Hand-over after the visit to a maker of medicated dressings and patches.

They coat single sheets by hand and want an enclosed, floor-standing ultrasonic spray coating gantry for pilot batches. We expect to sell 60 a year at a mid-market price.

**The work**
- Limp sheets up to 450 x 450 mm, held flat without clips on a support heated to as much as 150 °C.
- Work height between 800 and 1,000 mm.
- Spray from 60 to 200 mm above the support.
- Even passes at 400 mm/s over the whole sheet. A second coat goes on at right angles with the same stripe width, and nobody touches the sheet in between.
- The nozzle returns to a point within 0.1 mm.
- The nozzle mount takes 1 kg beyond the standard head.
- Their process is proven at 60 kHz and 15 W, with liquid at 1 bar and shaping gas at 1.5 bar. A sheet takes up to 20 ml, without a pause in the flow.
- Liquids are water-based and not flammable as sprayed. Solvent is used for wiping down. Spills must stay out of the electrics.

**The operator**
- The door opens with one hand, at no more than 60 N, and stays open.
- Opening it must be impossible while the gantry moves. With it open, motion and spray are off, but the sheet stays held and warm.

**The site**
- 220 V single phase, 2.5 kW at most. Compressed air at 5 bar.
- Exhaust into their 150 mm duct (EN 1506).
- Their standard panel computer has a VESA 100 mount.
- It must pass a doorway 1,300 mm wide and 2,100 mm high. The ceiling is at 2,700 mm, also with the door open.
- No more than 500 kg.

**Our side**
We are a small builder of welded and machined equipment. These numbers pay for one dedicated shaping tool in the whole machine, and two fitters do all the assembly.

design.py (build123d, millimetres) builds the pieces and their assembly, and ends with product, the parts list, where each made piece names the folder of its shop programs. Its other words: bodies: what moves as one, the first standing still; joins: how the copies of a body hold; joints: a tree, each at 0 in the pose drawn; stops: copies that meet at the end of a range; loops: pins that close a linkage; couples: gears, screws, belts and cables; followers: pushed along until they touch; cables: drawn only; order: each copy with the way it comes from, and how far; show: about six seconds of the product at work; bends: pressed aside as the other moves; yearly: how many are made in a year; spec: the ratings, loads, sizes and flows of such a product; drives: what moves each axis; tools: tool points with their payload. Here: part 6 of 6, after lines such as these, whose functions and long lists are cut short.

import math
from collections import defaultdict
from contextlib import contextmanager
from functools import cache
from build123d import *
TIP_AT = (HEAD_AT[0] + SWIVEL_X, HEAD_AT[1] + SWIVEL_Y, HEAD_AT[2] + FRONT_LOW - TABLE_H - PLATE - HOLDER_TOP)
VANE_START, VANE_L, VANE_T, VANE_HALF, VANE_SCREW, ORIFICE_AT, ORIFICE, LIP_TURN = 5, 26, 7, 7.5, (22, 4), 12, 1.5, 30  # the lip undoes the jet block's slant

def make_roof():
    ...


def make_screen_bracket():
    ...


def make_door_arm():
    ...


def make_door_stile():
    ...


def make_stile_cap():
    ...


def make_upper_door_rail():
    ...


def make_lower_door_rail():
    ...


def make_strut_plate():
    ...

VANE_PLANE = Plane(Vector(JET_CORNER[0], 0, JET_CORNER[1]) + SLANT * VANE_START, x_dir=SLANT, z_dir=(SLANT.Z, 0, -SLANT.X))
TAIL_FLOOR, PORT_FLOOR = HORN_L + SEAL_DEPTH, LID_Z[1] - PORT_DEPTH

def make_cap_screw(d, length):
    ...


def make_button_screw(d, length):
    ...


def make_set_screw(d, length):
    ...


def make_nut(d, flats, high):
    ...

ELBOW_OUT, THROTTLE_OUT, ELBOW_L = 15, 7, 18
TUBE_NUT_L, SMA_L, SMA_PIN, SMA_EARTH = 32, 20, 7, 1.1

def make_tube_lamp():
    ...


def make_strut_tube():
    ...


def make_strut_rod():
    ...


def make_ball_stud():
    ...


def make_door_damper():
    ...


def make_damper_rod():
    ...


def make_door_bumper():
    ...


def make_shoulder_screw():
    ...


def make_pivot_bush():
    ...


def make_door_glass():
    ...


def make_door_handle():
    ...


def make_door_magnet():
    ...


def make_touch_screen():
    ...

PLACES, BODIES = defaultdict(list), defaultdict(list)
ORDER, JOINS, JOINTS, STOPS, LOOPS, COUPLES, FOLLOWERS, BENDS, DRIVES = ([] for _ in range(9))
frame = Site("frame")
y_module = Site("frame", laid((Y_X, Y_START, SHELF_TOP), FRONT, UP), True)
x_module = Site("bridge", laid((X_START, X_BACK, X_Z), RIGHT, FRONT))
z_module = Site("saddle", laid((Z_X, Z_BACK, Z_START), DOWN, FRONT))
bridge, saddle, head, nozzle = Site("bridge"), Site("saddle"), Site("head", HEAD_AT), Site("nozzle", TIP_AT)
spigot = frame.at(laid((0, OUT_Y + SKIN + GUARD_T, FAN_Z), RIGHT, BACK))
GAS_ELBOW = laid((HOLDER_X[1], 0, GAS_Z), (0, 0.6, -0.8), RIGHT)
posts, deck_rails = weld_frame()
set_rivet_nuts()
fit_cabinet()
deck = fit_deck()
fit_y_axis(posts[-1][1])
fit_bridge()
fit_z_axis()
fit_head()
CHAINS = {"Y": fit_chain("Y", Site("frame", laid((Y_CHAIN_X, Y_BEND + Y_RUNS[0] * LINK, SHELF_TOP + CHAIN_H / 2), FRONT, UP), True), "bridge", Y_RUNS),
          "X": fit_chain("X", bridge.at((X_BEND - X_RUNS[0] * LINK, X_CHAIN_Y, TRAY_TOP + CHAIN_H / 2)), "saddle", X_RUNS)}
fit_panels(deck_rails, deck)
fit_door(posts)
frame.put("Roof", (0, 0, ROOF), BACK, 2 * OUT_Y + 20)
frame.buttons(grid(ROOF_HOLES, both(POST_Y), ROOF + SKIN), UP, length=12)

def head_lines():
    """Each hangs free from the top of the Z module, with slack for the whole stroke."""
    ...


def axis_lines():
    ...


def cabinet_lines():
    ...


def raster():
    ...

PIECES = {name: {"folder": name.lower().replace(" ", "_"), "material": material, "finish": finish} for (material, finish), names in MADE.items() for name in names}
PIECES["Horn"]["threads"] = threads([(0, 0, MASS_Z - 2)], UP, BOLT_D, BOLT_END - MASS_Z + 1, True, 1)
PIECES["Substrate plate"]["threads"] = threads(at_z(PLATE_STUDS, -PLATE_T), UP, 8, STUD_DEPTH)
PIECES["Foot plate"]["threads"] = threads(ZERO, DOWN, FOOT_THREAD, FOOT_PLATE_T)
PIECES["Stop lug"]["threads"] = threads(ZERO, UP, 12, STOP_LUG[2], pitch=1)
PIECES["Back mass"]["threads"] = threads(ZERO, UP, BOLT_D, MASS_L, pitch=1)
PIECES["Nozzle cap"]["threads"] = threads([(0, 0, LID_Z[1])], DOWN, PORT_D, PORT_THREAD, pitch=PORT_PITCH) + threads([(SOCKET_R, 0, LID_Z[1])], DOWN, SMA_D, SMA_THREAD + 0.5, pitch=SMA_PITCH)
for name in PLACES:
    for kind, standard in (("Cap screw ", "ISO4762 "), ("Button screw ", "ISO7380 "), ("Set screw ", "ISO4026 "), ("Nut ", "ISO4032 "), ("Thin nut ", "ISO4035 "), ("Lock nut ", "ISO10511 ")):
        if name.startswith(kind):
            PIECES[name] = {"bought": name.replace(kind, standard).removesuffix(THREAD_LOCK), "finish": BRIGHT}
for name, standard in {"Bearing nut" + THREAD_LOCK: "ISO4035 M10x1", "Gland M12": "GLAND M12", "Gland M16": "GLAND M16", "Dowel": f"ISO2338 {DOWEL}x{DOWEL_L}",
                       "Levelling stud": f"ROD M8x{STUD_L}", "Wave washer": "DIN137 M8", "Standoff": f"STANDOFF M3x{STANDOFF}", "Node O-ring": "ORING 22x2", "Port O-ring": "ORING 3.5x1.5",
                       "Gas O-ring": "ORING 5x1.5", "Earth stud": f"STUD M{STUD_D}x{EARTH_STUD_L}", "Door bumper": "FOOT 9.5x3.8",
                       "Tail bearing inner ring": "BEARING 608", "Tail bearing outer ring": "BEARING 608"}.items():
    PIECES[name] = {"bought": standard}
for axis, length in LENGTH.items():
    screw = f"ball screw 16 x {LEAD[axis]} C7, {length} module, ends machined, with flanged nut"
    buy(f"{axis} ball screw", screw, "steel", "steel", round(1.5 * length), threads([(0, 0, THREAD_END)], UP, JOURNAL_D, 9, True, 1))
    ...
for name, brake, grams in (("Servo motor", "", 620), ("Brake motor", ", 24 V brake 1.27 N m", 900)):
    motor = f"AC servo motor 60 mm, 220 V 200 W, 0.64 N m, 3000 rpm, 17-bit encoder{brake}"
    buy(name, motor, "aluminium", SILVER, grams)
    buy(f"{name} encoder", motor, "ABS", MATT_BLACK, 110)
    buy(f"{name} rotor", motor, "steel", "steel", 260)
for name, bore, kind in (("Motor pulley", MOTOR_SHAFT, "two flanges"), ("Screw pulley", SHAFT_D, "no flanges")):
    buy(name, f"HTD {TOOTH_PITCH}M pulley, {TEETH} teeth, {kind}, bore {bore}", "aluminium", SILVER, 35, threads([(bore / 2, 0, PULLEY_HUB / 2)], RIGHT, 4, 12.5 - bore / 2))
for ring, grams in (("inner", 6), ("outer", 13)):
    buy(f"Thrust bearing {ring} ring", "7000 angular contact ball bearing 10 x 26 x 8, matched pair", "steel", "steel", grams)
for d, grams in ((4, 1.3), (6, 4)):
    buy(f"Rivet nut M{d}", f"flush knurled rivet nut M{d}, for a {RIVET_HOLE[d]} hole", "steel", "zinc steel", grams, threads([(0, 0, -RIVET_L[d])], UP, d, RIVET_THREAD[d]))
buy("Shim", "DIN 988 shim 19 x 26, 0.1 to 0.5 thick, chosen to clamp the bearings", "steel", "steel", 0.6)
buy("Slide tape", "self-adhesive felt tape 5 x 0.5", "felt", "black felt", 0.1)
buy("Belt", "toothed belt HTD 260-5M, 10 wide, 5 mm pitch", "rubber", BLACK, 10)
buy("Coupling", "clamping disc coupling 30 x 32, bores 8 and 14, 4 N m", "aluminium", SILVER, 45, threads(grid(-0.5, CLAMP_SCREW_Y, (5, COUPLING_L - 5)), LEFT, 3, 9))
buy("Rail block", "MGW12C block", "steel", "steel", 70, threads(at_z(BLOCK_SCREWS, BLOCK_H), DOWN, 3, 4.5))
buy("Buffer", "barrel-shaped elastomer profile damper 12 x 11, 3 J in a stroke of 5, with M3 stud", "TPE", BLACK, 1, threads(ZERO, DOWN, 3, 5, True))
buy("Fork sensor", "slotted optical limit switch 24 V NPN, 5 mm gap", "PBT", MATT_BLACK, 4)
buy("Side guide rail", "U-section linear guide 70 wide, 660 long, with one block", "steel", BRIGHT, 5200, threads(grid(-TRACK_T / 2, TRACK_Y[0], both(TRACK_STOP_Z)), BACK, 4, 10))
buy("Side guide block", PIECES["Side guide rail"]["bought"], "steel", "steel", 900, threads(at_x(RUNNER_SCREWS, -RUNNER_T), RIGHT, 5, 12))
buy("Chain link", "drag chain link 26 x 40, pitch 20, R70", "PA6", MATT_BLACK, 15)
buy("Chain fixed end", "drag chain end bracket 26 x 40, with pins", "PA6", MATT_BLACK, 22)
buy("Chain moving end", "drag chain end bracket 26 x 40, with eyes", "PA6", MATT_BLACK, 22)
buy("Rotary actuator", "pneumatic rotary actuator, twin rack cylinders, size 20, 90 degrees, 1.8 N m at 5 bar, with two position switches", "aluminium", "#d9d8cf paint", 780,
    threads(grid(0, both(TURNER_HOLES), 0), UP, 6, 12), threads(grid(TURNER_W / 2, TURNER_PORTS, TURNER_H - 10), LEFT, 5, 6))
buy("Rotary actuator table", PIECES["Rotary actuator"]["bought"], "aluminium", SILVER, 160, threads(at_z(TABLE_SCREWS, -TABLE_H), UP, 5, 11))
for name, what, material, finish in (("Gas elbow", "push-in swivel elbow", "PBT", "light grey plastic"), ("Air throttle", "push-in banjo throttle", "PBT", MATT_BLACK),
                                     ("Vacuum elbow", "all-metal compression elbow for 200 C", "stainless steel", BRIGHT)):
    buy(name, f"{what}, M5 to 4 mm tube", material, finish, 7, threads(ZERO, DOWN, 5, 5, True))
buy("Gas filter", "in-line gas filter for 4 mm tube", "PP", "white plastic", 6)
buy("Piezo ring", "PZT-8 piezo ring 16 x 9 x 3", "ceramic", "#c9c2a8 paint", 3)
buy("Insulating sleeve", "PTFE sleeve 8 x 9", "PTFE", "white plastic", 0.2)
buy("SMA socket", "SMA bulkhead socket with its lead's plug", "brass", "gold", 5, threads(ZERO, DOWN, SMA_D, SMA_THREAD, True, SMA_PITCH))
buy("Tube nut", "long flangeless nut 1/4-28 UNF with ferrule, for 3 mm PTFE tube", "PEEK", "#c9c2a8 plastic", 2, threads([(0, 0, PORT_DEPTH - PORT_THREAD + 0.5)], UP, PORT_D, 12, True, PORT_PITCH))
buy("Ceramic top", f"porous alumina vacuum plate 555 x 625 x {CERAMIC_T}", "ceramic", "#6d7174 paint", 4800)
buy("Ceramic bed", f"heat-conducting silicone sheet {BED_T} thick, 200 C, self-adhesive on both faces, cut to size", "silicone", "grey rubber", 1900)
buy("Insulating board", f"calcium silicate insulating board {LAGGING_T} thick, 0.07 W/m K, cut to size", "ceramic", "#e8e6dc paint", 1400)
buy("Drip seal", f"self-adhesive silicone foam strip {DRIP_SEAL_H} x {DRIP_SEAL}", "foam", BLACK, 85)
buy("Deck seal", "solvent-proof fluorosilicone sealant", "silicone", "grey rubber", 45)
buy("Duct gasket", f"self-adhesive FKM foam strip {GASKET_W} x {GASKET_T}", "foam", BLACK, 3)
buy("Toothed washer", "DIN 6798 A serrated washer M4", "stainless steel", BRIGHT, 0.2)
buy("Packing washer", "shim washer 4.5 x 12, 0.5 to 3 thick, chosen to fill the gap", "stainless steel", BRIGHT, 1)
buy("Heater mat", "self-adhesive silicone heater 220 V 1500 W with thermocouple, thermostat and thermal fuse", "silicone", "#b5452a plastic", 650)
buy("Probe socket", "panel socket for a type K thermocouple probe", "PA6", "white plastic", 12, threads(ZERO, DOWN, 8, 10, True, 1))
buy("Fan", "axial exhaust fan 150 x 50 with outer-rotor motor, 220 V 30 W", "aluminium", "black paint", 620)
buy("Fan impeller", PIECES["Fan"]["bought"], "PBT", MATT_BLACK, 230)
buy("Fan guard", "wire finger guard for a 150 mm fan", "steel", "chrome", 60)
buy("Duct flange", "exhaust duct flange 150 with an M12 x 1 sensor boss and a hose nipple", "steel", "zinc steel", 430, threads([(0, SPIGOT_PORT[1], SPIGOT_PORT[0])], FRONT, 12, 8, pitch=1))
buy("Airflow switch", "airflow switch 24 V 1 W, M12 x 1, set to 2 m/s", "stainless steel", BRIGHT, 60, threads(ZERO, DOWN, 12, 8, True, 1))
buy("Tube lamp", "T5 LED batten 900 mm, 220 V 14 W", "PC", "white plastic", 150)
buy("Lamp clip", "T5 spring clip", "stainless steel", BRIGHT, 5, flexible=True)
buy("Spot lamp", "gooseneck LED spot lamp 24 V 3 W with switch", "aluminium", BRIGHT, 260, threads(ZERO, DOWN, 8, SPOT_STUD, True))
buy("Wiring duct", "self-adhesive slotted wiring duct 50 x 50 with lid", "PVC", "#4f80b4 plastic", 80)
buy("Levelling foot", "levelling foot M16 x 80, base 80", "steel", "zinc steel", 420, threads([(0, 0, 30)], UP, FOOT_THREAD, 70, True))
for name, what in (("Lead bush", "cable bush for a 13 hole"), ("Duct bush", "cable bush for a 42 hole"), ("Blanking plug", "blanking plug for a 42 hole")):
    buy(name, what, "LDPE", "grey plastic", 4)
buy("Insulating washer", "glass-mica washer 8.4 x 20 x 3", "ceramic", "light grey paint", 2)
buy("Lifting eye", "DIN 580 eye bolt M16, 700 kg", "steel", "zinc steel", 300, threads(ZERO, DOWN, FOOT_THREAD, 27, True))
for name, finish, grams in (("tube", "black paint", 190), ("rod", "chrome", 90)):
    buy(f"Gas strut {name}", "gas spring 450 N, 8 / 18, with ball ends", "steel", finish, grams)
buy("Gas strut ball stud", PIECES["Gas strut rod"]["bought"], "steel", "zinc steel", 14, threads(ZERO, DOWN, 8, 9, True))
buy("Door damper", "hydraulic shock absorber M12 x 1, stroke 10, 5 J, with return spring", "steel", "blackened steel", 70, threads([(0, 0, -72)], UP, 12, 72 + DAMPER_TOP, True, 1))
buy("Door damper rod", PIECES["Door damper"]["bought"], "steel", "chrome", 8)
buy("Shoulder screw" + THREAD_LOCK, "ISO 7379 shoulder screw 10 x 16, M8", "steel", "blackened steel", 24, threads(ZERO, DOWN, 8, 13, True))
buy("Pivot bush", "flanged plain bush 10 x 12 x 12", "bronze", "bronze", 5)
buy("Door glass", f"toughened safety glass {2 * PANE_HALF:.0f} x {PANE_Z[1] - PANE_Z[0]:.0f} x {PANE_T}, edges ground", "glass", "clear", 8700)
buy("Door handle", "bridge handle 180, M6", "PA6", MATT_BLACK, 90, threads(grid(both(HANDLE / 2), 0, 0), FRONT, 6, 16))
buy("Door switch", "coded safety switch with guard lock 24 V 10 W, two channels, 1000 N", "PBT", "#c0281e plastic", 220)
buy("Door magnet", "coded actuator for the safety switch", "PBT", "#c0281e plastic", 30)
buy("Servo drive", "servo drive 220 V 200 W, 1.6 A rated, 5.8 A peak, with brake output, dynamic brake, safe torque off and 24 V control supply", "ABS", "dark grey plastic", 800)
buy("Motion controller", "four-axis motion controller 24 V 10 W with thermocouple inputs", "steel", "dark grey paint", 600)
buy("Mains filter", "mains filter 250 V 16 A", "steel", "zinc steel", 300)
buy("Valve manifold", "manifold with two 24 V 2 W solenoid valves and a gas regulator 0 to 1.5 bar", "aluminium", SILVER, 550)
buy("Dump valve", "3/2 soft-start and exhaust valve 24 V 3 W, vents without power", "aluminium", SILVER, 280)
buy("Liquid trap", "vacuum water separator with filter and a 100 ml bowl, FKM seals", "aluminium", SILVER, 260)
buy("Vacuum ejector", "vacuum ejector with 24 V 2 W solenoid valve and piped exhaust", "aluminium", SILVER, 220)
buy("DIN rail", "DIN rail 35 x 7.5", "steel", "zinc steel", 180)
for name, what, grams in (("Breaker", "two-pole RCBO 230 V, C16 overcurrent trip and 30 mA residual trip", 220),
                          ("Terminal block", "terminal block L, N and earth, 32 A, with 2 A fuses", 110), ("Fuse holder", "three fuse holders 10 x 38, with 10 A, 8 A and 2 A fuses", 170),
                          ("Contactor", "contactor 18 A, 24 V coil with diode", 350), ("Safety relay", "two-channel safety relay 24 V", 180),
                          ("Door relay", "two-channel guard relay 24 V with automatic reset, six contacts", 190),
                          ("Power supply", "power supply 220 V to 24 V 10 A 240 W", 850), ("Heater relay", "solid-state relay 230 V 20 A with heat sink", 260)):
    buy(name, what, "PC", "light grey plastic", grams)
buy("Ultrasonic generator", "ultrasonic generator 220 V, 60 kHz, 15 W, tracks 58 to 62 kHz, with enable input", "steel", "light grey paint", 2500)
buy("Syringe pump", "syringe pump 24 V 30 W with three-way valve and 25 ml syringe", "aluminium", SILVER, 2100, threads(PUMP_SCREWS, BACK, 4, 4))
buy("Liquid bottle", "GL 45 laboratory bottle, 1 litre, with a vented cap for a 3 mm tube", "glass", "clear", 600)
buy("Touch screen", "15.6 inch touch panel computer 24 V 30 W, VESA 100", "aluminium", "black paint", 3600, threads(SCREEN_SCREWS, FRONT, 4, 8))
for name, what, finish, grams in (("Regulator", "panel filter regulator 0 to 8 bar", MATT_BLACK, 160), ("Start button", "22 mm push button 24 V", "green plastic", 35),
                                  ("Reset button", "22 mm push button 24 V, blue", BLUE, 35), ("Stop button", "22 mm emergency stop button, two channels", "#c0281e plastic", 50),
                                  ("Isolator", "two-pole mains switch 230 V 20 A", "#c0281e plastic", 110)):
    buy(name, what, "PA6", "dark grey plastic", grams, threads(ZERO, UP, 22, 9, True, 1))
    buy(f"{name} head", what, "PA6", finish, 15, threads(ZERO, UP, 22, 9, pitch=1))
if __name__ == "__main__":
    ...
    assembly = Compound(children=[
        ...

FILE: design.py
        *[at * make_tube_lamp() for at in PLACES["Tube lamp"]],  # Tube lamp
        *[at * make_screen_bracket() for at in PLACES["Screen bracket"]],  # Screen bracket
        *[at * make_touch_screen() for at in PLACES["Touch screen"]],  # Touch screen
        *[at * make_strut_plate() for at in PLACES["Strut plate"]],  # Strut plate
        *[at * make_door_damper() for at in PLACES["Door damper"]],  # Door damper
        *[at * make_damper_rod() for at in PLACES["Door damper rod"]],  # Door damper rod
        *[at * make_door_bumper() for at in PLACES["Door bumper"]],  # Door bumper
        *[at * make_nut(12, 18, 6) for at in PLACES["Thin nut M12x1"]],  # Thin nut M12x1
        *[at * make_lower_door_rail() for at in PLACES["Lower door rail"]],  # Lower door rail
        *[at * make_door_stile() for at in PLACES["Door stile"]],  # Door stile
        *[at * make_stile_cap() for at in PLACES["Stile cap"]],  # Stile cap
        *[at * make_upper_door_rail() for at in PLACES["Upper door rail"]],  # Upper door rail
        *[at * make_door_arm() for at in PLACES["Door arm"]],  # Door arm
        *[at * make_pivot_bush() for at in PLACES["Pivot bush"]],  # Pivot bush
        *[at * make_door_glass() for at in PLACES["Door glass"]],  # Door glass
        *[at * make_door_handle() for at in PLACES["Door handle"]],  # Door handle
        *[at * make_door_magnet() for at in PLACES["Door magnet"]],  # Door magnet
        *[at * make_shoulder_screw() for at in PLACES["Shoulder screw with thread lock"]],  # Shoulder screw with thread lock
        *[at * make_strut_tube() for at in PLACES["Gas strut tube"]],  # Gas strut tube
        *[at * make_strut_rod() for at in PLACES["Gas strut rod"]],  # Gas strut rod
        *[at * make_ball_stud() for at in PLACES["Gas strut ball stud"]],  # Gas strut ball stud
        *[at * make_roof() for at in PLACES["Roof"]],  # Roof
        *[at * make_button_screw(3, 8) for at in PLACES["Button screw M3x8"]],  # Button screw M3x8
        *[at * make_button_screw(3, 8) for at in PLACES["Button screw M3x8 with thread lock"]],  # Button screw M3x8 with thread lock
        *[at * make_button_screw(4, 8) for at in PLACES["Button screw M4x8"]],  # Button screw M4x8
        *[at * make_button_screw(4, 8) for at in PLACES["Button screw M4x8 with thread lock"]],  # Button screw M4x8 with thread lock
        *[at * make_button_screw(4, 12) for at in PLACES["Button screw M4x12"]],  # Button screw M4x12
        *[at * make_button_screw(4, 12) for at in PLACES["Button screw M4x12 with thread lock"]],  # Button screw M4x12 with thread lock
        *[at * make_button_screw(4, 16) for at in PLACES["Button screw M4x16"]],  # Button screw M4x16
        *[at * make_button_screw(4, 25) for at in PLACES["Button screw M4x25"]],  # Button screw M4x25
        *[at * make_button_screw(5, 16) for at in PLACES["Button screw M5x16 with thread lock"]],  # Button screw M5x16 with thread lock
        *[at * make_cap_screw(3, 8) for at in PLACES["Cap screw M3x8 with thread lock"]],  # Cap screw M3x8 with thread lock
        *[at * make_cap_screw(3, 12) for at in PLACES["Cap screw M3x12 with thread lock"]],  # Cap screw M3x12 with thread lock
        *[at * make_cap_screw(3, 25) for at in PLACES["Cap screw M3x25 with thread lock"]],  # Cap screw M3x25 with thread lock
        *[at * make_cap_screw(3, 30) for at in PLACES["Cap screw M3x30 with thread lock"]],  # Cap screw M3x30 with thread lock
        *[at * make_cap_screw(4, 10) for at in PLACES["Cap screw M4x10 with thread lock"]],  # Cap screw M4x10 with thread lock
        *[at * make_cap_screw(4, 16) for at in PLACES["Cap screw M4x16 with thread lock"]],  # Cap screw M4x16 with thread lock
        *[at * make_cap_screw(4, 25) for at in PLACES["Cap screw M4x25 with thread lock"]],  # Cap screw M4x25 with thread lock
        *[at * make_cap_screw(4, 65) for at in PLACES["Cap screw M4x65"]],  # Cap screw M4x65
        *[at * make_cap_screw(5, 12) for at in PLACES["Cap screw M5x12 with thread lock"]],  # Cap screw M5x12 with thread lock
        *[at * make_cap_screw(5, 16) for at in PLACES["Cap screw M5x16 with thread lock"]],  # Cap screw M5x16 with thread lock
        *[at * make_cap_screw(5, 18) for at in PLACES["Cap screw M5x18 with thread lock"]],  # Cap screw M5x18 with thread lock
        *[at * make_cap_screw(5, 20) for at in PLACES["Cap screw M5x20 with thread lock"]],  # Cap screw M5x20 with thread lock
        *[at * make_cap_screw(5, 50) for at in PLACES["Cap screw M5x50 with thread lock"]],  # Cap screw M5x50 with thread lock
        *[at * make_cap_screw(6, 16) for at in PLACES["Cap screw M6x16 with thread lock"]],  # Cap screw M6x16 with thread lock
        *[at * make_cap_screw(6, 20) for at in PLACES["Cap screw M6x20 with thread lock"]],  # Cap screw M6x20 with thread lock
        *[at * make_cap_screw(6, 25) for at in PLACES["Cap screw M6x25 with thread lock"]],  # Cap screw M6x25 with thread lock
        *[at * make_set_screw(3, 4) for at in PLACES["Set screw M3x4 with thread lock"]],  # Set screw M3x4 with thread lock
        *[at * make_set_screw(4, 5) for at in PLACES["Set screw M4x5 with thread lock"]],  # Set screw M4x5 with thread lock
        *[at * make_set_screw(4, 8) for at in PLACES["Set screw M4x8 with thread lock"]],  # Set screw M4x8 with thread lock
    ])

# Mains, 220 V 12 A: 3 x 1.5 mm2 cord, rear gland, isolator, C16 RCBO, filter, terminal block.
#   Earth: a lead each to a stud on mounting plate, cabinet back, both cabinet sides, front cover, fascia, rear panel and deck, and to a screw in frame and hot plate; every mains lead has an earth core.
#   Always live, on 2 A fuses: 24 V supply; exhaust fan (0.2 A) and tube lamp (0.1 A), each by its own lead.
#   Behind two contactors in series: three servo drives (10 A fuse; 1.6 A rated, 5.8 A peak each), the heater's relay (8 A fuse; 6.8 A), the generator (2 A fuse; 0.3 A).
# 24 V, 10 A, from the supply: controller and screen (1.7 A), pump (1.3 A), the drives' control (0.9 A), interface board (0.9 A), both relays and the contactors' coils (0.7 A),
#   guard lock (0.4 A), dump valve, airflow switch and spot lamp (0.3 A).
# Y motor and encoder: Y drive, two leads down behind the rear frame. Y sensors: board, plug Y, the same way.
# X motor and encoder: X drive, two leads through the duct and the Y chain. X sensors: board, plug X, the same way.
# Z motor and encoder: Z drive, two leads through both chains. Z brake (0.3 A): the board's brake output, a contact of the door relay, two cores of the motor's lead.
# Z sensors and the swivel's switches: board, plug Z, through both chains. Swivel, shaping gas and vacuum ejector: three valves on the board's outputs.
# Transducer: generator, coaxial lead through both chains. Liquid: bottle, the syringe pump's valve, one unbroken PTFE tube through both chains.
# Door switch: two channels into the door relay, which takes the torque off all three drives and drops the Z brake's coil, the pump, the generator's enable and the dump valve,
#   so that swivel and shaping gas are vented; heater, vacuum and encoders stay on. The controller frees the guard lock only when the axes stand still, and in its cleaning mode only when the plate is below 40 C.
# Stop button: two channels into the safety relay, which drops both contactors and the door relay; the drives' dynamic brakes stop X and Y, and the fan runs on.
# Both relays and the airflow switch report to the controller, which sprays and heats only while the exhaust draws.
product = {
    "name": "Ultrasonic spray coating gantry robot",
    "yearly": 60,
    "cables": [{"d": d, "finish": finish, "through": through} for d, finish, through in axis_lines() + head_lines() + cabinet_lines()],
    "pieces": PIECES,
    "bodies": dict(BODIES),
    "joins": JOINS,
    "joints": JOINTS,
    "stops": STOPS,
    "loops": LOOPS,
    "couples": COUPLES,
    "followers": FOLLOWERS,
    "bends": BENDS,
    "drives": DRIVES,
    "tools": [{"on": "Horn-1", "at": list(TIP_AT), "payload_kg": 1}],
    "order": ORDER,
    "show": raster(),
    "spec": {"grams": 400000,
             "volts": 220, "watts": 2500, "hot": {"Heater mat-1": 150},
             "flows": [{"of": "coating liquid", "bar": 1, "in": nozzle.point((PORT_FLOOR + TUBE_NUT_L - 1, 0, 0)), "out": nozzle.point((1, 0, 0)), "bore": 1.2},
                       {"of": "air", "bar": 1.5, "in": nozzle.at(GAS_ELBOW).point((ELBOW_L - 1, 0, ELBOW_OUT)), "out": nozzle.at(VANE_PLANE.location).point((ORIFICE_AT, 0, VANE_T - 1)), "bore": 1.2}],
             "mates": [["Screen bracket-1", "VESA 100"]]},
}
